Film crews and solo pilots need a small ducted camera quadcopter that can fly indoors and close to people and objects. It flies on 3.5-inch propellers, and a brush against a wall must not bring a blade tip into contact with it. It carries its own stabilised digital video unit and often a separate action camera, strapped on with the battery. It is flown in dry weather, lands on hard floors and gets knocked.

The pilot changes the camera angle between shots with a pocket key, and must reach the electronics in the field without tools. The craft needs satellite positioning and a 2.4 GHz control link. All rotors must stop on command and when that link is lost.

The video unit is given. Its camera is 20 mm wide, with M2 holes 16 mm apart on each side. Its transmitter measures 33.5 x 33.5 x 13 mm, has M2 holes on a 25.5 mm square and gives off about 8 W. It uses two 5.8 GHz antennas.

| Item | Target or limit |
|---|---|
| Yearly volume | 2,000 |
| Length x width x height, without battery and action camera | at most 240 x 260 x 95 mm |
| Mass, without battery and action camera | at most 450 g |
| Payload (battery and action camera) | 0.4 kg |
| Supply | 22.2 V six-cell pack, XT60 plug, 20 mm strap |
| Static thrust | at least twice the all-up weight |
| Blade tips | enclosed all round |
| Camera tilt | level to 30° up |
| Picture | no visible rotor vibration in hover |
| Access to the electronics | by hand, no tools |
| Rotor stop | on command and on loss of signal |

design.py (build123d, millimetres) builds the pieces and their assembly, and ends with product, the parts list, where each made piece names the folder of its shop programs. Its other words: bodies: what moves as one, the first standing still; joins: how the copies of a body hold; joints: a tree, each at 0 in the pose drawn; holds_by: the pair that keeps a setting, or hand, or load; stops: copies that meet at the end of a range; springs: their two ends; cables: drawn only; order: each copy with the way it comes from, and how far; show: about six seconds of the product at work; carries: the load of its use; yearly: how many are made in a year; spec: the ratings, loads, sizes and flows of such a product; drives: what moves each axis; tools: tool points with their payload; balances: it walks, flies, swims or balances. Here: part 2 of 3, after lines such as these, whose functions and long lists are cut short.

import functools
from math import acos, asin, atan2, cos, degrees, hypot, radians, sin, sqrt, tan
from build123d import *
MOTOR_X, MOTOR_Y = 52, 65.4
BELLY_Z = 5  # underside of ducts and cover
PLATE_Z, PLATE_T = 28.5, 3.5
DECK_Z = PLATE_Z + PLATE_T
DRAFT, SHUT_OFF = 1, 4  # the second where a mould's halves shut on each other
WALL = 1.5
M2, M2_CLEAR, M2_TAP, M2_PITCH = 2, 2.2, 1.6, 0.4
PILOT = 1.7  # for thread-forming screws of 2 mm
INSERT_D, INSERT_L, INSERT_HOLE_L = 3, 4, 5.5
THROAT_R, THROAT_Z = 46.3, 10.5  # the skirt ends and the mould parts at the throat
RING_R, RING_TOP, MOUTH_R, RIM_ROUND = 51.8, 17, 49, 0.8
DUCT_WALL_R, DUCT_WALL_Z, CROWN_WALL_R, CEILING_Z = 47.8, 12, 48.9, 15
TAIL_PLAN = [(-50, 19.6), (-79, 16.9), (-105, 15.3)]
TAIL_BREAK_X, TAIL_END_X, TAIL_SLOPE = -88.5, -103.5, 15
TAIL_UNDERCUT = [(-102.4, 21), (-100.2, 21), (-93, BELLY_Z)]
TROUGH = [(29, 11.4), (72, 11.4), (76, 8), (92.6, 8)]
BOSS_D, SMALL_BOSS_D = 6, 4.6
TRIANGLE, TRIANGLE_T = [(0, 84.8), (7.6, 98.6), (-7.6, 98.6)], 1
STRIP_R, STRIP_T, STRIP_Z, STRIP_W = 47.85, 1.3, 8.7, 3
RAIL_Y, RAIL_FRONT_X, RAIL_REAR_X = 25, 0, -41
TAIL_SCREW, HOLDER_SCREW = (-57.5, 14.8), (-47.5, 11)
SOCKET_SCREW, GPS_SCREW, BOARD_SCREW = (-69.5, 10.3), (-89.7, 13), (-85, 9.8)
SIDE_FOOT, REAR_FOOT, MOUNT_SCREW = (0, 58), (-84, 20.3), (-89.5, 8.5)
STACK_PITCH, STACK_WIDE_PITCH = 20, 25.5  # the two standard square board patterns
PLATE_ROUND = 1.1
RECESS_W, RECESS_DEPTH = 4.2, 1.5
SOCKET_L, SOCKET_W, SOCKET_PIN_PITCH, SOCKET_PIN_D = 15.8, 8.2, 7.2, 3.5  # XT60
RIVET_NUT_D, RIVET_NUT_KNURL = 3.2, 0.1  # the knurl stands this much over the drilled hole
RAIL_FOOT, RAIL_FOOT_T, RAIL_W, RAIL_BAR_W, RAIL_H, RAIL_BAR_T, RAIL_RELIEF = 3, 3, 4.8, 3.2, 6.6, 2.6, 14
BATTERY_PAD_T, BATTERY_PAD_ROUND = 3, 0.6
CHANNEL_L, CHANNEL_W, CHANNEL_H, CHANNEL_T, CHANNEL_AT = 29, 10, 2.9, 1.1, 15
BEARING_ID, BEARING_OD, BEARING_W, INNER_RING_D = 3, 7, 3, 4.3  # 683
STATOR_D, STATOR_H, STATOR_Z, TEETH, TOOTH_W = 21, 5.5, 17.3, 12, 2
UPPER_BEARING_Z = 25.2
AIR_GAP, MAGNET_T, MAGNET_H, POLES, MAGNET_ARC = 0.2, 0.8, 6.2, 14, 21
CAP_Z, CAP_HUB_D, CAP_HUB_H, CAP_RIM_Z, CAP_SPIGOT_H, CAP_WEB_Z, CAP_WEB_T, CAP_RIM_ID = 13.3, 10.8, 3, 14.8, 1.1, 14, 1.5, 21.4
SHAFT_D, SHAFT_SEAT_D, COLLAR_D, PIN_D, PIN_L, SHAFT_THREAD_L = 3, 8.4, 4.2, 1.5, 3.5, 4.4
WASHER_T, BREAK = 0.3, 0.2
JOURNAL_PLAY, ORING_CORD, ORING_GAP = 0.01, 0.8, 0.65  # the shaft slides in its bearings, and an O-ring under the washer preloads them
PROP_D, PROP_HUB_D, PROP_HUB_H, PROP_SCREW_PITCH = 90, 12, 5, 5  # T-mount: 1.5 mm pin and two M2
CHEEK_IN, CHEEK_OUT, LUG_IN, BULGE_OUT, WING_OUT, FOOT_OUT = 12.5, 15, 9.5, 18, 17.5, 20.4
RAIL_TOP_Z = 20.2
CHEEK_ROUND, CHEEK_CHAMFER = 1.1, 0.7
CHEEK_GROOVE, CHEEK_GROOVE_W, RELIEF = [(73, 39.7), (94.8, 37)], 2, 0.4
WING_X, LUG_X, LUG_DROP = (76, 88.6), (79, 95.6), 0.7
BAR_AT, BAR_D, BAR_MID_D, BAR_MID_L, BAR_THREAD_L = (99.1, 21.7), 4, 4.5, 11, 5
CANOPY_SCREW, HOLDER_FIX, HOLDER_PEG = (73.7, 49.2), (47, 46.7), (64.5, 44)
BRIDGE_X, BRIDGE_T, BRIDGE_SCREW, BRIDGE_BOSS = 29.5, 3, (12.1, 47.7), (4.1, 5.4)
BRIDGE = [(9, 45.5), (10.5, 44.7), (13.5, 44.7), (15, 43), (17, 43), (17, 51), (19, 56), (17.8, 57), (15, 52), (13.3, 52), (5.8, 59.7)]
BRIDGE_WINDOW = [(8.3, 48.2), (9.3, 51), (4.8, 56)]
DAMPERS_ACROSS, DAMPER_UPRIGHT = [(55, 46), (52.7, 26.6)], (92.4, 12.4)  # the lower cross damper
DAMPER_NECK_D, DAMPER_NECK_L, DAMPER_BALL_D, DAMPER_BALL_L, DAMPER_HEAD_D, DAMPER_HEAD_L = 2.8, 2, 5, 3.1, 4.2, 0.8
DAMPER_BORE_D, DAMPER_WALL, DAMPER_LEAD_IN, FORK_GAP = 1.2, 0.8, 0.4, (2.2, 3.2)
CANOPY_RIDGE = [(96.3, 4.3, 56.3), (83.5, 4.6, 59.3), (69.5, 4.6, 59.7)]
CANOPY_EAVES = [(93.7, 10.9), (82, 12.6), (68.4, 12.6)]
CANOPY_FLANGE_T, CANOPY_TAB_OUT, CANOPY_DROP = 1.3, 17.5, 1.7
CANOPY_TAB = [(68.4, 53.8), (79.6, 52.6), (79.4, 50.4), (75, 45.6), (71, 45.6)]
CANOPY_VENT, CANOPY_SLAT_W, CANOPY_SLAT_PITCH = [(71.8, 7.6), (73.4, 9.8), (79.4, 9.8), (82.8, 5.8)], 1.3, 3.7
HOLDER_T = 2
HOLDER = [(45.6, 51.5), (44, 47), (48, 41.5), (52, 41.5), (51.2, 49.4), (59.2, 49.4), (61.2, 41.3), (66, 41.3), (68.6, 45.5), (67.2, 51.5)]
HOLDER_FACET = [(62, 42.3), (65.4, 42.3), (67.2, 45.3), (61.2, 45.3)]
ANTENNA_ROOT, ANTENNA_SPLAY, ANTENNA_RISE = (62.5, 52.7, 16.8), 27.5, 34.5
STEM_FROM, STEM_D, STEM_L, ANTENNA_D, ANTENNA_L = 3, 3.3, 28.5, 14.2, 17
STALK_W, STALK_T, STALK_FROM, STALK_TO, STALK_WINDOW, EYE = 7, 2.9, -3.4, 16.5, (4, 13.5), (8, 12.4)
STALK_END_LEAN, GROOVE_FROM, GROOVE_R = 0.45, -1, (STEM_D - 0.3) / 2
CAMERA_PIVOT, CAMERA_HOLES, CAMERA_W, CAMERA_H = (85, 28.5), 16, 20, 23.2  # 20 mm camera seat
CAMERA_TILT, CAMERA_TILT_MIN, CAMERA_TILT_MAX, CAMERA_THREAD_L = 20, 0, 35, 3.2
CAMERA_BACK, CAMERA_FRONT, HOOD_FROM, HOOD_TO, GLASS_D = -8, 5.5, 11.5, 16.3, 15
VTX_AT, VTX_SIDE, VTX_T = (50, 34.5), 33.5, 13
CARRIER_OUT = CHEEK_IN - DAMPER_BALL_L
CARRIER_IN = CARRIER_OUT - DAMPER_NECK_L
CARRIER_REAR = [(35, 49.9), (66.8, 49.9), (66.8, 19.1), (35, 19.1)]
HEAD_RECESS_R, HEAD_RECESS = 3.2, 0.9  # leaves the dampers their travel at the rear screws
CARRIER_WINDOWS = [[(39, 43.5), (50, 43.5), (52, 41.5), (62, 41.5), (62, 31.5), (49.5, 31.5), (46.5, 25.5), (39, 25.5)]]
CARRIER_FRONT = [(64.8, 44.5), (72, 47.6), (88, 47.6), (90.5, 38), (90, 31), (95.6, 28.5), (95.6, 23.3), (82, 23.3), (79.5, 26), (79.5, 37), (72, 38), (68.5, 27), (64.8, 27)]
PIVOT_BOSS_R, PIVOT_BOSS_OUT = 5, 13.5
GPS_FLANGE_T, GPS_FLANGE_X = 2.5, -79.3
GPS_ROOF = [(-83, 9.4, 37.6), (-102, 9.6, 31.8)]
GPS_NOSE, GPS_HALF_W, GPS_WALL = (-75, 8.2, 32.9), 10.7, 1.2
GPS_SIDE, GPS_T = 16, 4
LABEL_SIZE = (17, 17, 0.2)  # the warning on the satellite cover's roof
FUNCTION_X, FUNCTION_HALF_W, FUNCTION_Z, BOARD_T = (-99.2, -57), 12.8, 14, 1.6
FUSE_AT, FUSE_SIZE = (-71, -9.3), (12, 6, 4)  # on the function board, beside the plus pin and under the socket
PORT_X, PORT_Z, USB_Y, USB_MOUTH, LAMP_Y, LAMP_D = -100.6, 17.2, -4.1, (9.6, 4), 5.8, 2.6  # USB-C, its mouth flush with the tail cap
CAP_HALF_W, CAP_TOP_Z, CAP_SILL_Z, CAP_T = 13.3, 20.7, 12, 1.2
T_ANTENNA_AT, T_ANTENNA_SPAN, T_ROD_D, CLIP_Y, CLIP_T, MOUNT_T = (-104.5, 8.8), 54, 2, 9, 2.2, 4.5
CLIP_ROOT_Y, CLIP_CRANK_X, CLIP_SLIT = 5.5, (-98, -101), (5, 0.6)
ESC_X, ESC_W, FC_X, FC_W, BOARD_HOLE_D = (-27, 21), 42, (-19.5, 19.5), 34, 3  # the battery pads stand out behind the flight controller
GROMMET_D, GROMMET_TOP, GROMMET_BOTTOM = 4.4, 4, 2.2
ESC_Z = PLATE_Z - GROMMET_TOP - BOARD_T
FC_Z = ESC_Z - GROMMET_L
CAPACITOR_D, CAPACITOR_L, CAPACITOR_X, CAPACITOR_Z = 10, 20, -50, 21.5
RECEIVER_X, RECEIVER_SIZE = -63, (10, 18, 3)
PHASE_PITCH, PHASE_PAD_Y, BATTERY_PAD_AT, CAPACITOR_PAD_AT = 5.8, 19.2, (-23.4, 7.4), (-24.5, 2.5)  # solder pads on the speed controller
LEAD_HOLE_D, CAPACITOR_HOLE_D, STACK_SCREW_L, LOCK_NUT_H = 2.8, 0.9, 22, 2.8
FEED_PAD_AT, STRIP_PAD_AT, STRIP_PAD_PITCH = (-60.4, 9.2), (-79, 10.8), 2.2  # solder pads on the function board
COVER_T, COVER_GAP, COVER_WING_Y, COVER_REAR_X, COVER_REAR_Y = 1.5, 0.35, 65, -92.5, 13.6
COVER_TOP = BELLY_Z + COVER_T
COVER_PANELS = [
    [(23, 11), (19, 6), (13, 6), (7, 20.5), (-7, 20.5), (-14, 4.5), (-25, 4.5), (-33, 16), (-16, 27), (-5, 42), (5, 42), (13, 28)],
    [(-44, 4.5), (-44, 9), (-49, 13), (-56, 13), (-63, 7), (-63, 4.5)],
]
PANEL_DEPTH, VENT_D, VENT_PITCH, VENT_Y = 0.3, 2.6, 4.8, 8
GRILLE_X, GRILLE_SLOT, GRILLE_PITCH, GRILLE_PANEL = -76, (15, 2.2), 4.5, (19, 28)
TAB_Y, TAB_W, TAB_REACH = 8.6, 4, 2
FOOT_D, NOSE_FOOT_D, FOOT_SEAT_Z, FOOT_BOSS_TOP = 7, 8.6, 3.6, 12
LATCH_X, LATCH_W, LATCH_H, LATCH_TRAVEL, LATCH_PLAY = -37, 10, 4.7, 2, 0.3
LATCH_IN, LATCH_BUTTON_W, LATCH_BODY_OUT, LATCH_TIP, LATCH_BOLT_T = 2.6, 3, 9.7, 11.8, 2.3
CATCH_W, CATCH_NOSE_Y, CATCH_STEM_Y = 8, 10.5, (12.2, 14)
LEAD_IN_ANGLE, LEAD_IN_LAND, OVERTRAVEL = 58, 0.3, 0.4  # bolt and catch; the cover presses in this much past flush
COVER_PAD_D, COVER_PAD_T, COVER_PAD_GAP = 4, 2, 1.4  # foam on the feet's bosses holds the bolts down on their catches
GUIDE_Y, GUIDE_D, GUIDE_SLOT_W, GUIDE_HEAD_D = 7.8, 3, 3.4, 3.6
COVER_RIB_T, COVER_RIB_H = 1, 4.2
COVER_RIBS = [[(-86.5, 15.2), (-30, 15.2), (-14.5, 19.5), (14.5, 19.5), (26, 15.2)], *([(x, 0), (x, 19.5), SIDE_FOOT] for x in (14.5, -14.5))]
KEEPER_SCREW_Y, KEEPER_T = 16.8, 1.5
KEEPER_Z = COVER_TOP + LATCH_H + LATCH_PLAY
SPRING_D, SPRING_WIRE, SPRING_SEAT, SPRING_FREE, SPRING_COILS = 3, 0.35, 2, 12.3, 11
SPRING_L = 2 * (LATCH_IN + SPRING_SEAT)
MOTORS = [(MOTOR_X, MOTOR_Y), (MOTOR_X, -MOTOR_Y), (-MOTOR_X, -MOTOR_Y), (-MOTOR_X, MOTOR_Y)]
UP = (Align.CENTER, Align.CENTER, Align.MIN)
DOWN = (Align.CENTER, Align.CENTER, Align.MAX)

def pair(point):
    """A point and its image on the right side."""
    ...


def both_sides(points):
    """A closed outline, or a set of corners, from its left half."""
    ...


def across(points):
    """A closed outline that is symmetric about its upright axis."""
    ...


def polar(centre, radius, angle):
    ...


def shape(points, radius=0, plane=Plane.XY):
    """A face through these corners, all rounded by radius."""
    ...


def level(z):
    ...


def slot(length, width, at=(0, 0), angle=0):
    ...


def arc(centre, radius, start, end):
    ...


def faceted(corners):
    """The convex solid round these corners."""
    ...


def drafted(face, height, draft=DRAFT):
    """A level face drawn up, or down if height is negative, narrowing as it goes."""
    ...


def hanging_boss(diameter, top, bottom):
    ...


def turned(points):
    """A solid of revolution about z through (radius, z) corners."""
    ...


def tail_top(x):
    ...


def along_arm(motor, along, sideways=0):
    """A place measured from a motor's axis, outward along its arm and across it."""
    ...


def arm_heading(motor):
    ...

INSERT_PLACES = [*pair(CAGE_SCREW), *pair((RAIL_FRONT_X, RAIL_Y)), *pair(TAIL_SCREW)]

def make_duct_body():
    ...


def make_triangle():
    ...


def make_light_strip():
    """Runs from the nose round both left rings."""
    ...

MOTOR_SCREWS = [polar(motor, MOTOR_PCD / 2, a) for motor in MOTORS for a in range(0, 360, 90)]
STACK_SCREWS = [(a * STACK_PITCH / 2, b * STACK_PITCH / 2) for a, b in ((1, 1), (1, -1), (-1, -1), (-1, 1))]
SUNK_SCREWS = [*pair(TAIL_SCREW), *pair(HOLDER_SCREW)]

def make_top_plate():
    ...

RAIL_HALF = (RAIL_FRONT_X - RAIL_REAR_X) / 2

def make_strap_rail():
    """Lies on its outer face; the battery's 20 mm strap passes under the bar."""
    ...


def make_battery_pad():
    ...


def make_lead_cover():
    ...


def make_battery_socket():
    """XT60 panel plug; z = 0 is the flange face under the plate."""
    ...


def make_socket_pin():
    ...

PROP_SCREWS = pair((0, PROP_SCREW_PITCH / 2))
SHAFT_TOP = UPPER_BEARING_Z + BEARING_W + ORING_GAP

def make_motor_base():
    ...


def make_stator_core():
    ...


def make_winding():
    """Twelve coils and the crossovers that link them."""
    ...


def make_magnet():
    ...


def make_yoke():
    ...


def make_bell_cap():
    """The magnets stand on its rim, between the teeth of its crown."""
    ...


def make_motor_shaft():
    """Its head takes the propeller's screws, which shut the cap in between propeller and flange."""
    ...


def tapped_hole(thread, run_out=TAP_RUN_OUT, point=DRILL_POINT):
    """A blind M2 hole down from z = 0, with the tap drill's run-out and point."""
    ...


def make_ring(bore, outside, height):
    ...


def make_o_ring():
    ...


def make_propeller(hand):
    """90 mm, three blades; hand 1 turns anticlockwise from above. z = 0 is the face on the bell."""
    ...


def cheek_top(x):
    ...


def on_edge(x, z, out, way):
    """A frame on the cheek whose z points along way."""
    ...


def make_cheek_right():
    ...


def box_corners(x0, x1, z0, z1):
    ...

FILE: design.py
def cheek_lugs():
    """On the inner face: the front foot with the damper's seat, and the boss for the bridge."""
    x0, x1 = LUG_X
    step = RAIL_TOP_Z - DAMPER_NECK_L
    front = [(x0, RING_TOP), (88.8, RING_TOP), (90, step), (x1, step), (x1, RAIL_TOP_Z), (89, RAIL_TOP_Z), (86, RAIL_TOP_Z - LUG_DROP), (x0, RAIL_TOP_Z - LUG_DROP)]
    rear = box_corners(BRIDGE_X, BRIDGE_X + BRIDGE_BOSS[0], BRIDGE_SCREW[1] - BRIDGE_BOSS[1] / 2, BRIDGE_SCREW[1] + BRIDGE_BOSS[1] / 2)
    return [shape(corners, CHEEK_ROUND, level(LUG_IN)) for corners in (front, rear)]


def make_cheek_left():
    with BuildPart() as part:
        add(mirror(make_cheek_right(), Plane.XY, mode=Mode.PRIVATE))
    return part.part


def make_front_bar():
    with BuildPart() as part:
        with BuildSketch(Plane.XZ):
            Polygon((0, -CHEEK_IN), *((r, -z) for r, z in bar_half()), *reversed(bar_half()), (0, CHEEK_IN), align=None)
        revolve(axis=Axis.Z)
        for way in (1, -1):
            add(Plane((0, 0, way * CHEEK_IN), z_dir=(0, 0, way)) * tapped_hole(BAR_THREAD_L), mode=Mode.SUBTRACT)
    return part.part


def bar_half():
    end, mid = BAR_D / 2, BAR_MID_D / 2
    return [(end - BREAK, CHEEK_IN), (end, CHEEK_IN - BREAK), (end, BAR_MID_L / 2 + 1), (mid, BAR_MID_L / 2)]


def make_rear_bridge():
    """Sketched as seen from the front; z = 0 is the face on the cheeks, z forward."""
    with BuildPart() as part:
        with BuildSketch():
            add(shape(across(BRIDGE), 0.4))
            add(shape(across(BRIDGE_WINDOW), 0.6), mode=Mode.SUBTRACT)
            with Locations((BRIDGE_SCREW[0], BRIDGE_SCREW[1]), (-BRIDGE_SCREW[0], BRIDGE_SCREW[1])):
                Circle(M2_CLEAR / 2, mode=Mode.SUBTRACT)
        extrude(amount=-BRIDGE_T)
        for side in (1, -1):
            inside, outside = CHEEK_OUT + 0.1, BRIDGE[4][0] - 0.1
            wing = [(inside, 43.5, 0), (outside, 43.5, 0), (inside, 51.2, 0), (outside, 51.2, 0), (inside + 0.1, 50, 3.5), (outside - 0.1, 50, 3.5), (inside + 0.1, 51, 3.5), (outside - 0.1, 51, 3.5)]
            horn = [(15.2, 51.2, 0), (outside, 51.2, 0), (15.3, 51.2, 3), (outside - 0.1, 51.2, 3), (18.6, 55.4, 0), (17.5, 56, 0), (15.3, 52, 0)]
            add([faceted((side * a, b, c) for a, b, c in corners) for corners in (wing, horn)])
    return part.part


def canopy_roof(drop, past):
    """The faceted roof; the room under it is the same roof lowered, and longer by past at both ends."""
    ends = (past, 0, -past)
    ridge = [(x + e, y, z - drop) for (x, y, z), e in zip(CANOPY_RIDGE, ends)]
    eaves = [(x + e, y - drop * 0.2, cheek_top(x) + CANOPY_FLANGE_T - drop) for (x, y), e in zip(CANOPY_EAVES, ends)]
    sill = [(x, y + 0.1, cheek_top(x) - (3 if drop else 0)) for x, y, _ in eaves]
    return faceted(both_sides(ridge + eaves + sill))


def canopy_tab_face():
    """The outer face of a tab, in side view."""
    return [(x + (0.4 if x < 74 else -0.4), min(z, cheek_top(x) + 0.2)) for x, z in CANOPY_TAB]


@functools.cache
def canopy_skin():
    rear, front = CANOPY_TAB[0][0], 89
    with BuildPart() as part:
        add(canopy_roof(0, 0))
        flange = [(rear, CHEEK_OUT + 0.2), (CANOPY_TAB[1][0], CHEEK_OUT + 0.2), (front - 2, CHEEK_OUT - 1), (front + 1, CHEEK_IN - 1)]
        add(faceted((x, y, cheek_top(x) + rise) for x, y in both_sides(flange) for rise in (0, CANOPY_FLANGE_T - 0.1)))
        for side in (1, -1):
            tab = [(x, side * (CHEEK_OUT + 0.08 - (z - 45.6) * 0.01), z) for x, z in CANOPY_TAB]
            tab += [(u, side * (CANOPY_TAB_OUT - (z - CANOPY_SCREW[1]) * 0.01), w) for (u, w), (_, z) in zip(canopy_tab_face(), CANOPY_TAB)]
            add(faceted(tab))
    return part.part


def canopy_pins(length=4):
    return [Solid.make_cylinder(M2_CLEAR / 2, length, Plane((CANOPY_SCREW[0], side * (CHEEK_OUT - 0.5), CANOPY_SCREW[1]), z_dir=(0, side, 0))) for side in (1, -1)]


@functools.cache
def make_canopy():
    with BuildPart() as part:
        add(canopy_skin())
        add(canopy_roof(CANOPY_DROP, 1.5), mode=Mode.SUBTRACT)
        add(canopy_vents(), mode=Mode.SUBTRACT)
        add(canopy_pins(), mode=Mode.SUBTRACT)
    return part.part


def canopy_vents():
    with BuildSketch(level(52)) as vents:
        add(shape(both_sides(CANOPY_VENT), 0.5))
        with Locations(*((CANOPY_VENT[0][0], k * CANOPY_SLAT_PITCH) for k in (-1, 0, 1))):
            Rectangle(40, CANOPY_SLAT_W, mode=Mode.SUBTRACT)
    return [Solid.extrude(face, (0, 0, 10)) for face in vents.sketch.faces()]


ANTENNA_WAY = Vector(-cos(radians(ANTENNA_RISE)) * cos(radians(ANTENNA_SPLAY)), sin(radians(ANTENNA_RISE)), cos(radians(ANTENNA_RISE)) * sin(radians(ANTENNA_SPLAY)))
STALK = Plane(ANTENNA_ROOT, x_dir=ANTENNA_WAY.cross(Vector(0, 0, 1)), z_dir=ANTENNA_WAY)  # x across the stalk, y inward, z up the antenna


def stalk_piece(half_section, start, end, start_lean=0, end_lean=0):
    """A length of the stalk; its ends lean along it by so much for each mm of depth."""
    return faceted(STALK.from_local_coords((a, b, s + lean * abs(b))) for a, b in across(half_section) for s, lean in ((start, start_lean), (end, end_lean)))


def stalk_shadow(half_width, start, end, height):
    """A strip of the stalk's flat side, drawn outward, or inward if height is negative."""
    corners = [STALK.from_local_coords((side * half_width, 0, s)) for side, s in ((1, start), (1, end), (-1, end), (-1, start))]
    return Solid.extrude(Face(Wire.make_polygon(corners)), (0, 0, height))


def stalk_window(half_width, height):
    """The window over the eye, drawn outward, or inward if height is negative; it lengthens outward by its ends' draft."""
    slope = Vector(ANTENNA_WAY.X, ANTENNA_WAY.Y).normalized() * tan(radians(SHUT_OFF))
    ends = [(STALK.from_local_coords((side * half_width, 0, s)), slope * way + Vector(0, 0, 1)) for side in (1, -1) for s, way in zip(STALK_WINDOW, (-1, 1))]
    return faceted(corner + rise * h for corner, rise in ends for h in (0, height))


def stem_room():
    """The groove for the antenna's stem; the lead leaves inward at its foot."""
    return Solid.make_cylinder(GROOVE_R, STALK_TO + 10, STALK.offset(-5)) & Pos(0, 0, -6) * stalk_shadow(STALK_W, GROOVE_FROM, STALK_TO + 2, 12)


@functools.cache
def make_antenna_holder_right():
    half = STALK_W / 2
    with BuildPart() as part:
        extrude(shape(HOLDER, 0.6, level(CHEEK_OUT)), HOLDER_T)
        extrude(shape(HOLDER_FACET, 0.4, level(CHEEK_OUT + HOLDER_T)), -RELIEF, mode=Mode.SUBTRACT)
        add(stalk_piece([(half, 0), (half - 0.1, -1.6), (half - 1.4, -STALK_T)], STALK_FROM, STALK_TO, start_lean=STALK_END_LEAN))
        add(stalk_shadow(half, STALK_FROM, STALK_TO, -12) & Solid.extrude(shape(HOLDER, 0.6, level(CHEEK_OUT)), (0, 0, 12)))
        add(stalk_shadow(GROOVE_R, GROOVE_FROM, STALK_WINDOW[0], -12), mode=Mode.SUBTRACT)
        add(stalk_piece([(half - 0.4, 0), (half - 0.6, 1.6), (half - 2, STALK_T)], *EYE, end_lean=-STALK_END_LEAN))
        add(stem_room(), mode=Mode.SUBTRACT)
        add(stalk_window(GROOVE_R, 12), mode=Mode.SUBTRACT)
        with Locations((*HOLDER_FIX, CHEEK_OUT)):
            Hole(M2_CLEAR / 2)
        with Locations((*HOLDER_PEG, CHEEK_OUT)):
            Cylinder(M2 / 2, 2, align=DOWN)
    return part.part


def make_antenna_holder_left():
    with BuildPart() as part:
        add(mirror(make_antenna_holder_right(), Plane.XY, mode=Mode.PRIVATE))
    return part.part


def make_video_antenna():
    r, top = ANTENNA_D / 2, STEM_L + ANTENNA_L
    with BuildPart() as part:
        add(turned([(0, STEM_FROM), (STEM_D / 2, STEM_FROM), (STEM_D / 2, STEM_L - 2.4), (2.6, STEM_L - 2.2), (2.9, STEM_L), (r - 0.8, STEM_L), (r - 0.3, STEM_L + 0.6), (r, STEM_L + 3.8), (r - 0.2, STEM_L + 4), (r, STEM_L + 4.2), (r - 0.3, top - 0.8), (r - 1, top), (0, top)]))
        with Locations((0, 0, top)), PolarLocations(r + 0.3, 4, 45):
            Cylinder(0.9, 11, align=DOWN, mode=Mode.SUBTRACT)
    return part.part


VTX_SCREWS = [(VTX_AT[0] + a * STACK_WIDE_PITCH / 2, VTX_AT[1] + b * STACK_WIDE_PITCH / 2) for a in (1, -1) for b in (1, -1)]
VTX_SEATS = [CARRIER_OUT - HEAD_RECESS * (x < VTX_AT[0]) for x, _ in VTX_SCREWS]
CARRIER_FRONT_OUT = CAMERA_W / 2 + WALL
CARRIER_LUG_Z = RAIL_TOP_Z + DAMPER_BALL_L


def tilt_slot():
    path = arc(CAMERA_PIVOT, CAMERA_HOLES, 90 + CAMERA_TILT_MIN + 0.35, 90 + CAMERA_TILT_MAX - 0.35)
    with BuildSketch() as outline:
        SlotArc(path, M2_CLEAR)
    return outline.face()


@functools.cache
def make_carrier_right():
    with BuildPart() as part:
        with BuildSketch(level(CARRIER_IN)):
            add(shape(CARRIER_REAR, 1.2))
            add([shape(w, 1.2) for w in CARRIER_WINDOWS], mode=Mode.SUBTRACT)
        extrude(amount=DAMPER_NECK_L)
        with Locations(*((*p, VTX_T / 2) for p in VTX_SCREWS)):
            Cylinder(2.2, CARRIER_IN - VTX_T / 2, align=UP)
        with Locations(*((*p, seat) for p, seat in zip(VTX_SCREWS, VTX_SEATS) if seat < CARRIER_OUT)):
            Cylinder(HEAD_RECESS_R, HEAD_RECESS, align=UP, mode=Mode.SUBTRACT)
        with BuildSketch(level(CARRIER_OUT)):
            add(shape(CARRIER_REAR, 1.2))
            add(shape(CARRIER_FRONT, 0.8), mode=Mode.INTERSECT)
        extrude(amount=CAMERA_W / 2 - CARRIER_OUT)
        with BuildSketch(level(CAMERA_W / 2)):
            add(shape(CARRIER_FRONT, 0.8))
        extrude(amount=WALL)
        with BuildSketch(level(CARRIER_FRONT_OUT)):
            with Locations(CAMERA_PIVOT):
                RegularPolygon(PIVOT_BOSS_R, 8, rotation=22.5)
        extrude(amount=PIVOT_BOSS_OUT - CARRIER_FRONT_OUT, taper=10)
        # the lug on the upright damper, and room for the damper's head
        x = DAMPER_UPRIGHT[0]
        add(carrier_lug())
        with Locations((x, CARRIER_LUG_Z + DAMPER_NECK_L, 0)):
            Box(DAMPER_HEAD_D + 0.4, 1.3, 40, align=(Align.CENTER, Align.MIN, Align.CENTER), mode=Mode.SUBTRACT)
        extrude(tilt_slot(), FOOT_OUT, mode=Mode.SUBTRACT)
        with Locations(CAMERA_PIVOT, *VTX_SCREWS):
            Hole(M2_CLEAR / 2)
        with Locations(*((*p, CARRIER_OUT) for p in DAMPERS_ACROSS)):
            CounterSinkHole(DAMPER_NECK_D / 2, DAMPER_NECK_D / 2 + DAMPER_LEAD_IN, counter_sink_angle=90)
        add([carrier_lug_hole(), carrier_fork()], mode=Mode.SUBTRACT)
    return part.part


def carrier_lug():
    return Solid.make_box(5, DAMPER_NECK_L, CARRIER_FRONT_OUT + 3 - CAMERA_W / 2, Plane((DAMPER_UPRIGHT[0] - 2.5, CARRIER_LUG_Z, CAMERA_W / 2)))


def carrier_fork():
    """Opens the lug outward: the upright damper's neck snaps in as the cheek goes on."""
    x, out = DAMPER_UPRIGHT
    mouth = carrier_lug().bounding_box().max.Z
    return faceted((x + side * gap / 2, CARRIER_LUG_Z + rise, z) for gap, z in zip(FORK_GAP, (out, mouth)) for side in (1, -1) for rise in (0, DAMPER_NECK_L))


def carrier_lug_hole():
    return Solid.make_cylinder(DAMPER_NECK_D / 2, DAMPER_NECK_L + 1, on_edge(DAMPER_UPRIGHT[0], CARRIER_LUG_Z - 0.5, DAMPER_UPRIGHT[1], (0, 1, 0)))


def make_carrier_left():
    with BuildPart() as part:
        add(mirror(make_carrier_right(), Plane.XY, mode=Mode.PRIVATE))
    return part.part

def make_damper():
    """Hollow, and as fitted: the two tails by which its heads are pulled through their holes are cut off. z = 0 is the middle of the ball."""
    neck, head, shoulder = DAMPER_NECK_D / 2, DAMPER_HEAD_D / 2, DAMPER_BALL_L / 2
    ball, bore, seat = DAMPER_BALL_D / 2, DAMPER_BORE_D / 2, shoulder + DAMPER_NECK_L
    outside = [(ball, 0.7), (head, shoulder), (neck, shoulder), (neck, seat), (head, seat), (neck - 0.1, seat + DAMPER_HEAD_L)]
    inside = [(bore, seat + DAMPER_HEAD_L), (bore, shoulder - DAMPER_WALL), (ball - DAMPER_WALL, 0.5)]
    with BuildPart() as part:
        add(turned([*outside, *inside, *((r, -z) for r, z in reversed([*outside, *inside]))]))
    return part.part


def make_camera():
    """x along the lens, z up, the origin on the lower side screws."""
    axis = Plane.YZ.shift_origin((0, 0, CAMERA_HOLES / 2))
    with BuildPart() as part:
        with BuildSketch(axis.offset(CAMERA_BACK)):
            RectangleRounded(CAMERA_W, CAMERA_H, 1.2)
        extrude(amount=CAMERA_FRONT - CAMERA_BACK)
        with BuildSketch(axis.offset(CAMERA_FRONT)):
            Circle(8.4)
        extrude(amount=HOOD_FROM - CAMERA_FRONT)
        with BuildSketch(axis.offset(HOOD_FROM)) as hood:
            Circle(CAMERA_H / 2 - 0.3)
            Rectangle(CAMERA_W - 1.2, CAMERA_H, mode=Mode.INTERSECT)
            fillet(hood.vertices(), 2.5)
        extrude(amount=HOOD_TO - HOOD_FROM)
        chamfer(part.faces().sort_by(Axis.X)[-1].edges(), 0.7)
        with BuildSketch(axis.offset(HOOD_TO)):
            Circle(GLASS_D / 2)
        extrude(amount=-2, mode=Mode.SUBTRACT)
        with Locations(*(Plane((0, side * CAMERA_W / 2, z), z_dir=(0, side, 0)) for side in (1, -1) for z in (0, CAMERA_HOLES))):
            Cylinder(M2 / 2, CAMERA_THREAD_L, align=DOWN, mode=Mode.SUBTRACT)
    return part.part


def make_lens():
    r = GLASS_D / 2
    with BuildPart() as part:
        with BuildSketch(Plane.XZ):
            with BuildLine():
                Polyline((0, 1.7), (0, 0), (r, 0), (r, 1.4), (r - 1.2, 0.8), (4.4, 0.8))
                RadiusArc((4.4, 0.8), (0, 1.7), -11.2)
            make_face()
        revolve(axis=Axis.Z)
    return part.part


def make_transmitter():
    """Stands on edge; z across the craft."""
    with BuildPart() as part:
        with BuildSketch():
            RectangleRounded(VTX_SIDE, VTX_SIDE, 3)
        extrude(amount=VTX_T / 2, both=True)
        chamfer(part.edges().filter_by(Plane.XY), 0.6)
        for side in (1, -1):
            with Locations((0, 0, side * VTX_T / 2)), GridLocations(0, 2, 1, 9):
                Box(26, 0.9, 1.2, mode=Mode.SUBTRACT)
        # vents in two rows on top and below, and the service port that the nose window shows
        for side, rows, length in ((1, (3.4, -3.4), 3.4), (-1, (4.2, 1.6), 1.8)):
            with Locations(*((0, side * VTX_SIDE / 2, z) for z in rows)), GridLocations(1.8, 0, 13, 1):
                Box(0.9, 1.6, length, mode=Mode.SUBTRACT)
        with BuildSketch(Plane.XZ.offset(VTX_SIDE / 2)):
            with Locations((-3, -2.8)):
                SlotOverall(*USB_MOUTH)
        extrude(amount=-2, mode=Mode.SUBTRACT)
        with GridLocations(STACK_WIDE_PITCH, STACK_WIDE_PITCH, 2, 2):
            Hole(M2 / 2)
    return part.part


# ---------------------------------------------------------------- tail
def gps_seat(rise):
    """Everything under the body's tail top raised by rise."""
    corners = [(-70, PLATE_Z + rise), (TAIL_BREAK_X, PLATE_Z + rise), (-110, tail_top(-110) + rise), (-110, 0), (-70, 0)]
    return Solid.extrude(shape(corners, plane=Plane.XZ.offset(-30)), (0, -60, 0))


def gps_flange_top(x):
    return tail_top(x) + GPS_FLANGE_T


def tail_half_width(x):
    (x0, y0), (x1, y1) = TAIL_PLAN[1:]
    return y0 + (y1 - y0) * (x - x0) / (x1 - x0) - (PLATE_Z - THROAT_Z) * tan(radians(DRAFT))


def gps_shell(wall):
    """The flange and the hood; with wall, the room under each."""
    front, rear = GPS_FLANGE_X - wall, TAIL_END_X + wall
    flange = [(x, tail_half_width(x) - wall + 0.1, 23) for x in (front, rear)]
    flange += [(x, tail_half_width(x) - wall - 0.3, z - wall) for x, z in ((front - 0.2, DECK_Z), (front - 2.5, gps_flange_top(front - 2.5)), (rear + 0.2, gps_flange_top(rear + 0.2)))]
    hood = [(x + k * wall * 0.6, y - wall, z - wall) for (x, y, z), k in zip(GPS_ROOF, (-1, 1))]
    hood += [(x, GPS_HALF_W - wall, gps_flange_top(x) - 0.3 - 8 * bool(wall)) for x in (rear + 0.25, front - 1.5)]
    if wall:
        hood += [(front - 0.2, GPS_NOSE[1] - 0.4, GPS_NOSE[2] + 1.7), (front - 0.1, GPS_NOSE[1], 23)]
    else:
        x, y, z = GPS_NOSE
        hood += [(x, y, z), (x + 0.1, y, DECK_Z), (front, GPS_HALF_W - 0.3, DECK_Z)]
    return [faceted(both_sides(flange)), faceted(both_sides(hood))]


GPS_HEAD_Z = gps_flange_top(GPS_SCREW[0]) - 0.6


@functools.cache
def make_gps_cover():
    with BuildPart() as part:
        add(gps_shell(0))
        with Locations((GPS_FLANGE_X, 0, DECK_Z + 0.1)):
            Box(10, 40, 10, align=(Align.MIN, Align.CENTER, Align.MAX), mode=Mode.SUBTRACT)
        add(gps_shell(GPS_WALL), mode=Mode.SUBTRACT)
        add([Pos(*p) * hanging_boss(SMALL_BOSS_D + 0.6, DECK_Z, 26) & gps_shell(0)[0] for p in pair(GPS_SCREW)])
        add(gps_seat(0), mode=Mode.SUBTRACT)
        with Locations(*pair((*GPS_SCREW, GPS_HEAD_Z))):
            CounterSinkHole(M2_CLEAR / 2, 1.8, counter_sink_angle=90)
            Cylinder(1.8, 3, align=UP, mode=Mode.SUBTRACT)
    return part.part


GPS_PITCH = degrees(atan2(GPS_ROOF[0][2] - GPS_ROOF[1][2], GPS_ROOF[0][0] - GPS_ROOF[1][0] - 1.2 * GPS_WALL))
GPS_PLACE = Pos(GPS_ROOF[0][0] - 0.6 * GPS_WALL, 0, GPS_ROOF[0][2] - GPS_WALL) * Rot(0, -GPS_PITCH, 0) * Pos(-8.9, 0, 0)
ROOF_PITCH = degrees(atan2(GPS_ROOF[0][2] - GPS_ROOF[1][2], GPS_ROOF[0][0] - GPS_ROOF[1][0]))
LABEL_PLACE = Pos((GPS_ROOF[0][0] + GPS_ROOF[1][0]) / 2, 0, (GPS_ROOF[0][2] + GPS_ROOF[1][2]) / 2) * Rot(0, -ROOF_PITCH, 0)


def make_gps_receiver():
    """z = 0 is the top of the patch antenna."""
    with BuildPart() as part:
        Box(GPS_SIDE - 1, GPS_SIDE - 1, GPS_T - 1.6, align=DOWN)
        with Locations((0, 0, 1.6 - GPS_T)):
            Box(GPS_SIDE, GPS_SIDE, 0.8, align=DOWN)
            Box(10, 10, 1.6, align=DOWN)
    return part.part


def make_warning_label():
    with BuildPart() as part:
        Box(*LABEL_SIZE, align=UP)
        fillet(part.edges().filter_by(Axis.Z), 1)
    return part.part


def tail_cap_side(inset, reach):
    """The cap in side view; with inset, its hollow."""
    (x0, z0), (x1, z1) = TAIL_UNDERCUT[1:]
    return [(PORT_X + inset, CAP_TOP_Z + reach), (PORT_X + inset, CAP_SILL_Z + 1.5 + inset * 0.7), (x1 - 3 + inset, CAP_SILL_Z - 2 + inset * 0.7), (x1 - 0.6 + inset, BELLY_Z + COVER_T + 0.2)]


CAP_FRONT_X = TAIL_UNDERCUT[-1][0] + 1
CAP_RIDGE_X = PORT_X + CAP_T
CAP_RIM = [(CAP_RIDGE_X, CAP_TOP_Z), (CAP_FRONT_X, CAP_TOP_Z - (CAP_FRONT_X - CAP_RIDGE_X) * tan(radians(SHUT_OFF)))]  # the side walls' top edge falls forward


def cap_lean(x):
    return (CAP_FRONT_X - x) * tan(radians(DRAFT))


def tail_cap_skin():
    outside = [*tail_cap_side(0, -CAP_T * tan(radians(DRAFT))), (CAP_FRONT_X, COVER_TOP + 0.2), *CAP_RIM]
    return faceted(both_sides([(x, CAP_HALF_W + 0.6 - cap_lean(x), z) for x, z in outside]))


@functools.cache
def make_tail_cap():
    """Closes the tail between the body's walls; two forked ears lie under the board's screws."""
    front, ear_top = CAP_FRONT_X, FUNCTION_Z
    with BuildPart() as part:
        add(tail_cap_skin())
        inside = [*tail_cap_side(CAP_T, 2), (front + 1, COVER_TOP), (front + 1, CAP_TOP_Z + 2)]
        add(faceted(both_sides([(x, CAP_HALF_W - 0.3 - cap_lean(x), z) for x, z in inside])), mode=Mode.SUBTRACT)
        notch = [(x, CLIP_ROOT_Y + CLIP_T - 0.4 - cap_lean(x), z - cap_lean(x)) for x in (PORT_X, front + 1) for z in (0, CAP_SILL_Z + 0.1)]
        add(faceted(both_sides(notch)), mode=Mode.SUBTRACT)
        for x, y in pair(BOARD_SCREW):
            side, tip = y / abs(y), x + 2.2
            section = [(PORT_X + 0.6, ear_top + 0.01, 0), (PORT_X + 2, ear_top - WALL - 0.13, 0), (tip, ear_top - WALL + 0.02, 0.2), (tip, ear_top - 0.15, 0.2)]
            add(faceted((u, side * v, z) for u, z, ease in section for v in (abs(y) - 2.8 + ease, CAP_HALF_W + 0.1 - ease)))
            with BuildSketch(level(ear_top)):
                SlotCenterPoint((x + 2, y), (x, y), M2_CLEAR)
            extrude(amount=2 * WALL, both=True, mode=Mode.SUBTRACT)
        with BuildSketch(Plane.YZ.offset(PORT_X)):
            with Locations((USB_Y, PORT_Z)):
                RectangleRounded(*USB_MOUTH, 1)
            with Locations((LAMP_Y, PORT_Z)):
                Circle(LAMP_D / 2 + 0.02)
        extrude(amount=CAP_T + 0.5, mode=Mode.SUBTRACT)
    return part.part


def make_light_pipe():
    with BuildPart() as part:
        add(turned([(0, -2), (LAMP_D / 2, -2), (LAMP_D / 2, 0), (1.5, 0), (1.3, 0.5), (0, 0.7)]))
    return part.part


def make_antenna_mount():
    """A bar on the cover with two cranked arms whose clips take the T antenna."""
    x, z = T_ANTENNA_AT
    bar = MOUNT_SCREW[0]
    path = [(bar, CLIP_ROOT_Y), (CLIP_CRANK_X[0], CLIP_ROOT_Y), (CLIP_CRANK_X[1], CLIP_Y), (x - 3, CLIP_Y)]
    arm = [*((u, v + CLIP_T / 2) for u, v in path), *((u, v - CLIP_T / 2) for u, v in reversed(path))]
    with BuildPart() as part:
        with BuildSketch():
            add([shape([(u, side * v) for u, v in arm]) for side in (1, -1)])
        extrude(amount=FUNCTION_Z)
        with BuildSketch(Plane.XZ):
            Polygon((bar, COVER_TOP), (bar, COVER_TOP + MOUNT_T), (x + 3, COVER_TOP + MOUNT_T), (x + 2, z + 2.6), (x - 2.4, z + 2.6), (x - 2.4, z - 2.6), (x + 2, z - 2.6), (x + 3, COVER_TOP), align=None)
            with Locations((x, z)):
                Circle(T_ROD_D / 2, mode=Mode.SUBTRACT)
                Rectangle(*CLIP_SLIT, align=(Align.MIN, Align.CENTER), mode=Mode.SUBTRACT)
            Polygon((x, z - 0.7), (x, z + 0.7), (x - 1.2, z + 0.7), (x - 2.5, z + 1.3), (x - 2.5, z - 1.3), (x - 1.2, z - 0.7), align=None, mode=Mode.SUBTRACT)
        extrude(amount=CLIP_Y + CLIP_T, both=True, mode=Mode.INTERSECT)
        with Locations((bar, 0, COVER_TOP)):
            Box(5, 2 * MOUNT_SCREW[1] + SMALL_BOSS_D, MOUNT_T, align=UP)
            with Locations((0, 0, 1.2)):
                Box(5, 3, MOUNT_T, align=UP, mode=Mode.SUBTRACT)
        with Locations(*pair(MOUNT_SCREW)):
            Hole(PILOT / 2)
    return part.part


def make_control_antenna():
    """z along the dipole, x toward its lead."""
    tip = T_ANTENNA_SPAN / 2
    half = [(2.1, 0.1), (2, 4), (1.4, CLIP_Y - CLIP_T / 2 - 0.2), (T_ROD_D / 2, CLIP_Y - CLIP_T / 2 - 0.2), (T_ROD_D / 2, 11.5), (0.6, 11.5), (0.6, 15.5), (1.1, 16), (1.1, tip - 0.5), (0.7, tip), (0, tip)]
    with BuildPart() as part:
        add(turned([*half, *((r, -z) for r, z in reversed(half))]))
        add(Solid.make_cone(1.8, 1.1, 8, Plane.YZ))
    return part.part


# ---------------------------------------------------------------- bay
def make_board(ends, width, holes, hole_d):
    with BuildPart() as part:
        with BuildSketch():
            with Locations((sum(ends) / 2, 0)):
                RectangleRounded(ends[1] - ends[0], width, 2)
            with Locations(*holes):
                Circle(hole_d / 2, mode=Mode.SUBTRACT)
        extrude(amount=BOARD_T)
    return part.part


def make_speed_controller():
    with BuildPart() as part:
        add(make_board(ESC_X, ESC_W, STACK_SCREWS, BOARD_HOLE_D))
        with Locations(*pair(BATTERY_PAD_AT)):
            Hole(LEAD_HOLE_D / 2)
        with Locations(*pair(CAPACITOR_PAD_AT)):
            Hole(CAPACITOR_HOLE_D / 2)
    return part.part


def make_flight_controller():
    return make_board(FC_X, FC_W, STACK_SCREWS, BOARD_HOLE_D)


FUNCTION_MID = sum(FUNCTION_X) / 2
FUNCTION_ENDS = [x - FUNCTION_MID for x in FUNCTION_X]
FUNCTION_FEEDS = pair((FEED_PAD_AT[0] - FUNCTION_MID, FEED_PAD_AT[1]))
FUNCTION_HOLES = pair((BOARD_SCREW[0] - FUNCTION_MID, BOARD_SCREW[1]))
FUNCTION_PINS, PIN_HOLE_D = pair((SOCKET_SCREW[0] - FUNCTION_MID, SOCKET_PIN_PITCH / 2)), 3.8


def make_function_board():
    with BuildPart() as part:
        add(make_board(FUNCTION_ENDS, 2 * FUNCTION_HALF_W, FUNCTION_HOLES, M2_CLEAR))
        with Locations(*FUNCTION_PINS):
            Hole(PIN_HOLE_D / 2)
        with Locations(*FUNCTION_FEEDS):
            Hole(LEAD_HOLE_D / 2)
    return part.part


def make_main_fuse():
    with BuildPart() as part:
        Box(*FUSE_SIZE, align=UP)
    return part.part


def make_grommet():
    """z = 0 is the board's underside."""
    r, waist = GROMMET_D / 2, BOARD_HOLE_D / 2
    with BuildPart() as part:
        add(turned([(1, -GROMMET_BOTTOM), (r - 0.4, -GROMMET_BOTTOM), (r, 0), (waist, 0), (waist, BOARD_T), (r, BOARD_T), (r, BOARD_T + GROMMET_TOP), (1, BOARD_T + GROMMET_TOP)]))
    return part.part


def make_capacitor():
    with BuildPart() as part:
        Cylinder(CAPACITOR_D / 2, CAPACITOR_L, align=UP)
        fillet(part.edges().filter_by(GeomType.CIRCLE), 0.6)
    return part.part


CATCH_TOP, CATCH_FOOT = COVER_TOP + LATCH_H - LATCH_BOLT_T, COVER_TOP + OVERTRAVEL


def lead_in_run(height):
    return (height - LEAD_IN_LAND) / tan(radians(LEAD_IN_ANGLE))


def make_capacitor_holder():
    """Hangs under the plate."""
    x, y = HOLDER_SCREW
    beam = PLATE_Z - INSERT_HOLE_L - 1
    with BuildPart() as part:
        with BuildSketch(Plane.YZ.offset(x - BOSS_D / 2)):
            Polygon(*across([(CATCH_STEM_Y[1], beam), (CATCH_STEM_Y[1], PLATE_Z)]), align=None)
            with Locations((0, CAPACITOR_Z)):
                Circle(CAPACITOR_D / 2 + 1.2)
                Circle(CAPACITOR_D / 2 + 0.04, mode=Mode.SUBTRACT)
        extrude(amount=BOSS_D)
        for side in (1, -1):
            inner, outer = (side * v for v in CATCH_STEM_Y)
            nose, toe = side * CATCH_NOSE_Y, side * (CATCH_NOSE_Y + lead_in_run(CATCH_TOP - CATCH_FOOT))
            leg = [(outer, PLATE_Z), (outer, CATCH_FOOT), (toe, CATCH_FOOT), (nose, CATCH_TOP - LEAD_IN_LAND), (nose, CATCH_TOP), (inner, CATCH_TOP), (inner, PLATE_Z)]
            extrude(shape(leg, plane=Plane.YZ.offset(LATCH_X - CATCH_W / 2)), CATCH_W)
            extrude(shape(box_corners(inner, outer, beam - 3, PLATE_Z), plane=Plane.YZ.offset(x)), LATCH_X - x)
        with Locations(*pair((x, y, PLATE_Z))):
            Cylinder(INSERT_D / 2, INSERT_HOLE_L, align=DOWN, mode=Mode.SUBTRACT)
    return part.part


def make_receiver():
    with BuildPart() as part:
        Box(*RECEIVER_SIZE, align=UP)
        fillet(part.edges().filter_by(Axis.Z), 1)
    return part.part


# ---------------------------------------------------------------- bottom cover
COVER_FRONT_X = TROUGH[0][0] - COVER_GAP
COVER_FEET = [*pair(SIDE_FOOT), *pair(REAR_FOOT)]
KEEPER_SCREWS, GUIDE_SCREWS = pair((LATCH_X, KEEPER_SCREW_Y)), pair((LATCH_X, GUIDE_Y))


def cover_outline():
    wall = TROUGH[0][1] + WALL + COVER_GAP
    half = [(COVER_FRONT_X, wall), (35, wall), (35, COVER_WING_Y), (-MOTOR_X, COVER_WING_Y), (-84, 30), (-86.7, 27), (-86.7, 18), (-88.5, COVER_REAR_Y), (COVER_REAR_X, COVER_REAR_Y)]
    with BuildSketch() as outline:
        add(shape(both_sides(half)))
        with Locations(*MOTORS):
            Circle(DUCT_WALL_R + COVER_GAP, mode=Mode.SUBTRACT)
    return outline.face()


def cover_vents():
    rows = [(k, column) for column, count in enumerate((5, 4, 3)) for k in (i - (count - 1) / 2 for i in range(count))]
    return [p for k, column in rows for p in pair((k * VENT_PITCH, VENT_Y + column * VENT_PITCH * 0.85))]


def cover_tabs():
    """Two joggled tabs that lie on the nose floor."""
    x, top = COVER_FRONT_X, COVER_TOP + 0.2
    side = [(x - 3, COVER_TOP), (x, COVER_TOP), (x, top), (x + TAB_REACH + COVER_GAP, top), (x + TAB_REACH + COVER_GAP, top + 0.9), (x + 1, top + 1.3), (x - 2, top + 1.3)]
    return [Solid.extrude(shape(side, plane=Plane.XZ.offset(y - TAB_W / 2)), (0, -TAB_W, 0)) for y in (TAB_Y, -TAB_Y)]


def cover_ribs():
    """Along the tail and out to both wing tips."""
    ribs = []
    for line in COVER_RIBS:
        for start, end in zip(line, line[1:]):
            run = Vector(end) - Vector(start)
            face = slot(run.length + COVER_RIB_T, COVER_RIB_T, tuple(Vector(start) + run / 2), degrees(atan2(run.Y, run.X)))
            ribs.append(drafted(level(COVER_TOP) * face, COVER_RIB_H, 0.6))
    return [*ribs, *(rib.mirror(Plane.XZ) for rib in ribs)]


@functools.cache
def make_bottom_cover():
    with BuildPart() as part:
        extrude(level(BELLY_Z) * cover_outline(), COVER_T)
        add(cover_tabs())
        add(cover_ribs())
        for places, top in ((COVER_FEET, FOOT_BOSS_TOP), (KEEPER_SCREWS, KEEPER_Z)):
            with Locations(*((*p, COVER_TOP) for p in places)):
                Cone(2.2, 2.1, top - COVER_TOP, align=UP)
        with Locations((LATCH_X, 0, COVER_TOP)), GridLocations(LATCH_W + 2 * LATCH_PLAY + 1.2, 0, 2, 1):
            Box(1.2, 2 * LATCH_BODY_OUT, 3, align=UP)
        with BuildSketch(level(BELLY_Z)):
            add([shape([(x, side * y) for x, y in panel], 1) for panel in COVER_PANELS for side in (1, -1)])
            with Locations((GRILLE_X, 0)):
                RectangleRounded(*GRILLE_PANEL, 4)
        extrude(amount=PANEL_DEPTH, mode=Mode.SUBTRACT)
        with BuildSketch(level(BELLY_Z)):
            with Locations(*cover_vents()):
                Circle(VENT_D / 2)
            with Locations((GRILLE_X, 0)), GridLocations(0, GRILLE_PITCH, 1, 6):
                SlotOverall(*GRILLE_SLOT)
            with Locations(*pair((LATCH_X, LATCH_IN + (LATCH_BUTTON_W - LATCH_TRAVEL) / 2))):
                Rectangle(LATCH_W + 2 * LATCH_PLAY, LATCH_BUTTON_W + LATCH_TRAVEL)
            with Locations(*pair(MOUNT_SCREW), *KEEPER_SCREWS):
                Circle(M2_CLEAR / 2)
            with Locations(*COVER_FEET):
                Circle(PILOT / 2)
        extrude(amount=FOOT_BOSS_TOP, mode=Mode.SUBTRACT)
        with Locations(*(Plane((*p, BELLY_Z), z_dir=(0, 0, -1)) for p in GUIDE_SCREWS)):
            CounterSinkHole(M2_CLEAR / 2, GUIDE_HEAD_D / 2, COVER_T, 90)
    return part.part


def latch_section():
    """Button below, bolt with its lead-in outward; z = 0 slides on the cover."""
    bolt = LATCH_H - LATCH_BOLT_T
    button = LATCH_IN + LATCH_BUTTON_W
    return [(LATCH_IN, -COVER_T - 1), (button, -COVER_T - 1), (button, 0), (LATCH_BODY_OUT, 0), (LATCH_BODY_OUT, bolt), (LATCH_TIP, bolt), (LATCH_TIP, bolt + LEAD_IN_LAND), (LATCH_TIP - lead_in_run(LATCH_BOLT_T), LATCH_H), (LATCH_IN, LATCH_H)]


def latch_fork():
    """Straddles the guide sleeve."""
    return slot(2 * LATCH_W, GUIDE_SLOT_W, (0, GUIDE_Y - GUIDE_SLOT_W / 2 + LATCH_W), 90)


def make_latch():
    with BuildPart() as part:
        extrude(shape(latch_section(), plane=Plane.YZ), LATCH_W / 2, both=True)
        with Locations(Plane((0, LATCH_IN, LATCH_H / 2), z_dir=(0, -1, 0))):
            Cylinder(SPRING_D / 2 + 0.1, SPRING_SEAT, align=DOWN, mode=Mode.SUBTRACT)
        extrude(latch_fork(), LATCH_H, mode=Mode.SUBTRACT)
    return part.part


KEEPER_HOLES = [*pair((0, KEEPER_SCREW_Y)), *pair((0, GUIDE_Y))]


def keeper_outline():
    return shape(both_sides([(-7, 15), (-1.6, KEEPER_SCREW_Y + 2.5), (1.6, KEEPER_SCREW_Y + 2.5), (7, 15)]), 1)


def make_latch_keeper():
    with BuildPart() as part:
        with BuildSketch():
            add(keeper_outline())
            with Locations(*pair((0, (CATCH_NOSE_Y + CATCH_STEM_Y[1]) / 2))):
                RectangleRounded(CATCH_W + 2.4, CATCH_STEM_Y[1] - CATCH_NOSE_Y + 1.2, PLATE_ROUND, mode=Mode.SUBTRACT)
            with Locations(*KEEPER_HOLES):
                Circle(M2_CLEAR / 2, mode=Mode.SUBTRACT)
        extrude(amount=KEEPER_T)
    return part.part


def make_cover_pad():
    with BuildPart() as part:
        Cylinder(COVER_PAD_D / 2, COVER_PAD_T, align=UP)
    return part.part


def make_foot():
    with BuildPart() as part:
        Cone(FOOT_D / 2 - 0.4, FOOT_D / 2, BELLY_Z, align=UP)
        fillet(part.edges().sort_by(Axis.Z)[0], 0.6)
        with Locations(Plane((0, 0, 0), z_dir=(0, 0, -1))):
            CounterBoreHole(M2_CLEAR / 2, 2.1, FOOT_SEAT_Z - 1)
    return part.part


def make_nose_foot():
    with BuildPart() as part:
        with BuildSketch(level(BELLY_Z)) as top:
            RegularPolygon(NOSE_FOOT_D / 2, 8, rotation=22.5)
        add(drafted(top.sketch.face(), -BELLY_Z, 6))
        with Locations(Plane((0, 0, 0), z_dir=(0, 0, -1))):
            CounterBoreHole(M2_CLEAR / 2, 2.1, FOOT_SEAT_Z)
    return part.part


# ---------------------------------------------------------------- fasteners; z = 0 bears on the work
def make_screw(length, head="button"):
    heads = {
        "button": [(1.75, 0), (1.75, 0.35), (1.5, 0.85), (1, 1.2), (0, 1.2)],
        "socket": [(1.9, 0), (1.9, 1.8), (1.7, 2), (0, 2)],
        "sunk": [(1, -1.24), (2.24, 0), (0, 0)],
        "small sunk": [(1, -0.8), (1.8, 0), (0, 0)],
    }
    profile = heads[head]
    top = profile[-1][1]
    with BuildPart() as part:
        add(turned([(0, -length), (0.8, -length), (1, 0.2 - length), *([] if "sunk" in head else [(1, 0)]), *profile]))
        with BuildSketch(level(top)):
            if head == "small sunk":
                Rectangle(2, 0.45)
                Rectangle(0.45, 2)
            else:
                RegularPolygon(0.75 if head == "socket" else 0.65, 6, major_radius=False)
        extrude(amount=-0.7 if head == "small sunk" else -0.9, mode=Mode.SUBTRACT)
    return part.part


def make_nut(locking_height=0):
    with BuildPart() as part:
        with BuildSketch():
            RegularPolygon(2, 6, major_radius=False)
        extrude(amount=1.6)
        if locking_height:
            Cylinder(1.9, locking_height, align=UP)
        Hole(M2 / 2)
    return part.part


def make_insert():
    with BuildPart() as part:
        Cylinder(INSERT_D / 2, INSERT_L, align=DOWN)
        Hole(M2 / 2)
    return part.part


def make_rivet_nut():
    """The flange under the plate takes the strap's pull; the knurl only keeps it from turning."""
    knurl = (RIVET_NUT_D + RIVET_NUT_KNURL) / 2
    with BuildPart() as part:
        add(turned([(1, -0.8), (2.4, -0.8), (2.4, 0), (knurl, 0), (knurl, 2.6), (RIVET_NUT_D / 2 - 0.1, 3), (1, 3)]))
    return part.part


# ---------------------------------------------------------------- places
SIDE = Rot(90, 0, 0)  # side-view pieces: their y is up, their z points to the right
ROTORS = ["front left rotor", "front right rotor", "rear right rotor", "rear left rotor"]
SPIN = [-1, 1, -1, 1]  # 1 is anticlockwise from above
BLADE_ANGLES = [-3, 3, 3, -3]
CAMERA_PLACE = Pos(CAMERA_PIVOT[0], 0, CAMERA_PIVOT[1]) * Rot(0, -CAMERA_TILT, 0)
TILT_SCREW = polar(CAMERA_PIVOT, CAMERA_HOLES, 90 + CAMERA_TILT)
FLIP = Rot(180, 0, 0)


def facing(at, way):
    return Plane(at, z_dir=way).location


def from_sides(point, out):
    """Left, then right: a place in side view whose z points outward."""
    return [facing((point[0], side * out, point[1]), (0, side, 0)) for side in (1, -1)]


def rotor(k, z=0):
    return Pos(*MOTORS[k], z) * Rot(0, 0, BLADE_ANGLES[k])


def antenna_point(side, along):
    p = Vector(ANTENNA_ROOT) + ANTENNA_WAY * along
    return (p.X, side * p.Z, p.Y)


def antenna_way(side):
    return (ANTENNA_WAY.X, side * ANTENNA_WAY.Z, ANTENNA_WAY.Y)


if __name__ == "__main__":
    screw = functools.cache(make_screw)
    base, core, winding, magnet, yoke, cap, shaft = make_motor_base(), make_stator_core(), make_winding(), make_magnet(), make_yoke(), make_bell_cap(), make_motor_shaft()
    outer_ring, inner_ring = make_ring(INNER_RING_D + 0.06, BEARING_OD, BEARING_W), make_ring(BEARING_ID, INNER_RING_D, BEARING_W)
    washer, insert, damper, grommet = make_ring(M2_CLEAR, COLLAR_D, WASHER_T), make_insert(), make_damper(), make_grommet()
    clockwise, anticlockwise = make_propeller(-1), make_propeller(1)
    bearing_places = [Pos(*motor, z) for motor in MOTORS for z in (STATOR_Z, UPPER_BEARING_Z)]
    assembly = Compound(children=[
        Location() * make_duct_body(),  # Duct body-1
        *[Pos(*p, PLATE_Z) * insert for p in [*INSERT_PLACES, *pair(HOLDER_SCREW)]],  # Insert
        *[Pos(0, 0, RING_TOP - TRIANGLE_T) * Rot(0, 0, a) * make_triangle() for a in (0, 180)],  # Triangle
        *[place * make_light_strip() for place in (Pos(0, 0, STRIP_Z), Pos(0, 0, STRIP_Z + STRIP_W) * FLIP)],  # Light strip
        Pos(0, 0, PLATE_Z) * make_top_plate(),  # Top plate-1
        *[Pos(*p, PLATE_Z) * make_rivet_nut() for p in pair((RAIL_REAR_X, RAIL_Y))],  # Rivet nut
        *[Pos(RAIL_REAR_X + RAIL_HALF, side * (RAIL_Y + RAIL_W / 2), DECK_Z) * Rot(0, 0, 90 - 90 * side) * SIDE * make_strap_rail() for side in (1, -1)],  # Strap rail
        *[place * make_battery_pad() for place in (Pos(0, 0, DECK_Z), Pos(0, 0, DECK_Z + BATTERY_PAD_T) * FLIP)],  # Battery pad
        *[Pos(*along_arm(m, -CHANNEL_AT), PLATE_Z) * Rot(0, 0, arm_heading(m) + 180) * make_lead_cover() for m in MOTORS],  # Lead cover

        Pos(SOCKET_SCREW[0], 0, PLATE_Z) * make_battery_socket(),  # Battery socket-1
        *[Pos(*p, PLATE_Z) * make_socket_pin() for p in pair((SOCKET_SCREW[0], SOCKET_PIN_PITCH / 2))],  # Socket pin
        *[Pos(*m) * base for m in MOTORS],  # Motor base
        *[Pos(*m) * core for m in MOTORS],  # Stator core
        *[Pos(*m) * winding for m in MOTORS],  # Winding
        *[place * outer_ring for place in bearing_places],  # Bearing outer ring
        *[place * inner_ring for place in bearing_places],  # Bearing inner ring
        *[rotor(k) * cap for k in range(4)],  # Bell cap
        *[rotor(k) * yoke for k in range(4)],  # Yoke
        *[rotor(k) * Rot(0, 0, 360 * n / POLES) * magnet for k in range(4) for n in range(POLES)],  # Magnet
        *[rotor(k) * shaft for k in range(4)],  # Motor shaft
        *[rotor(k, SHAFT_TOP - ORING_GAP / 2) * make_o_ring() for k in range(4)],  # Preload ring
        *[rotor(k, SHAFT_TOP) * washer for k in range(4)],  # Shaft washer
        *[rotor(k, SHAFT_TOP + WASHER_T) * screw(4) for k in range(4)],  # Shaft screw
        *[rotor(k, CAP_Z) * clockwise for k in (0, 2)],  # Clockwise propeller
        *[rotor(k, CAP_Z) * anticlockwise for k in (1, 3)],  # Anticlockwise propeller
        *[rotor(k, CAP_Z - PROP_HUB_H) * Pos(*p) * FLIP * screw(7, "socket") for k in range(4) for p in PROP_SCREWS],  # Propeller screw
        *[Pos(*p, DECK_Z) * screw(7) for p in MOTOR_SCREWS],  # Motor screw
        *[Pos(*p, DECK_Z + RAIL_FOOT_T) * screw(10) for p in pair((RAIL_FRONT_X, RAIL_Y))],  # Rail front screw
        *[Pos(*p, DECK_Z + RAIL_FOOT_T) * screw(7) for p in pair((RAIL_REAR_X, RAIL_Y))],  # Rail rear screw
        *[Pos(*p, DECK_Z) * screw(8, "sunk") for p in SUNK_SCREWS],  # Deck screw
        *[Pos(*p, DECK_Z - RECESS_DEPTH) * screw(5) for p in pair(SOCKET_SCREW)],  # Socket screw
        Pos(0, 0, ESC_Z) * make_speed_controller(),  # Speed controller-1
        Pos(0, 0, FC_Z) * make_flight_controller(),  # Flight controller-1
        *[Pos(*p, z) * grommet for z in (ESC_Z, FC_Z) for p in STACK_SCREWS],  # Grommet
        *[Pos(*p, DECK_Z - RECESS_DEPTH) * screw(STACK_SCREW_L, "socket") for p in STACK_SCREWS],  # Stack screw
        *[Pos(*p, FC_Z - GROMMET_BOTTOM) * FLIP * make_nut(LOCK_NUT_H) for p in STACK_SCREWS],  # Stack nut
        Location() * make_capacitor_holder(),  # Capacitor holder-1
        facing((CAPACITOR_X, 0, CAPACITOR_Z), (1, 0, 0)) * make_capacitor(),  # Capacitor-1
        Pos(FUNCTION_MID, 0, FUNCTION_Z) * make_function_board(),  # Function board-1
        Pos(*FUSE_AT, FUNCTION_Z + BOARD_T) * make_main_fuse(),  # Main fuse-1
        Location() * make_tail_cap(),  # Tail cap-1
        facing((PORT_X, LAMP_Y, PORT_Z), (-1, 0, 0)) * make_light_pipe(),  # Light pipe-1
        *[Pos(*p, FUNCTION_Z - WALL) * FLIP * screw(8) for p in pair(BOARD_SCREW)],  # Board screw
        Location() * make_gps_cover(),  # Satellite cover-1
        GPS_PLACE * make_gps_receiver(),  # Satellite receiver-1
        LABEL_PLACE * make_warning_label(),  # Warning label-1
        *[Pos(*p, GPS_HEAD_Z) * screw(7, "small sunk") for p in pair(GPS_SCREW)],  # Tail screw
        Location() * make_bottom_cover(),  # Bottom cover-1
        *[Pos(LATCH_X, 0, COVER_TOP) * Rot(0, 0, a) * make_latch() for a in (0, 180)],  # Latch
        facing((LATCH_X, -SPRING_L / 2, COVER_TOP + LATCH_H / 2), (0, 1, 0)) * make_ring(SPRING_D - 2 * SPRING_WIRE, SPRING_D, SPRING_L),  # Latch spring-1
        Pos(LATCH_X, 0, KEEPER_Z) * make_latch_keeper(),  # Latch keeper-1
        *[Pos(*p, BELLY_Z) * FLIP * screw(10) for p in KEEPER_SCREWS],  # Keeper screw
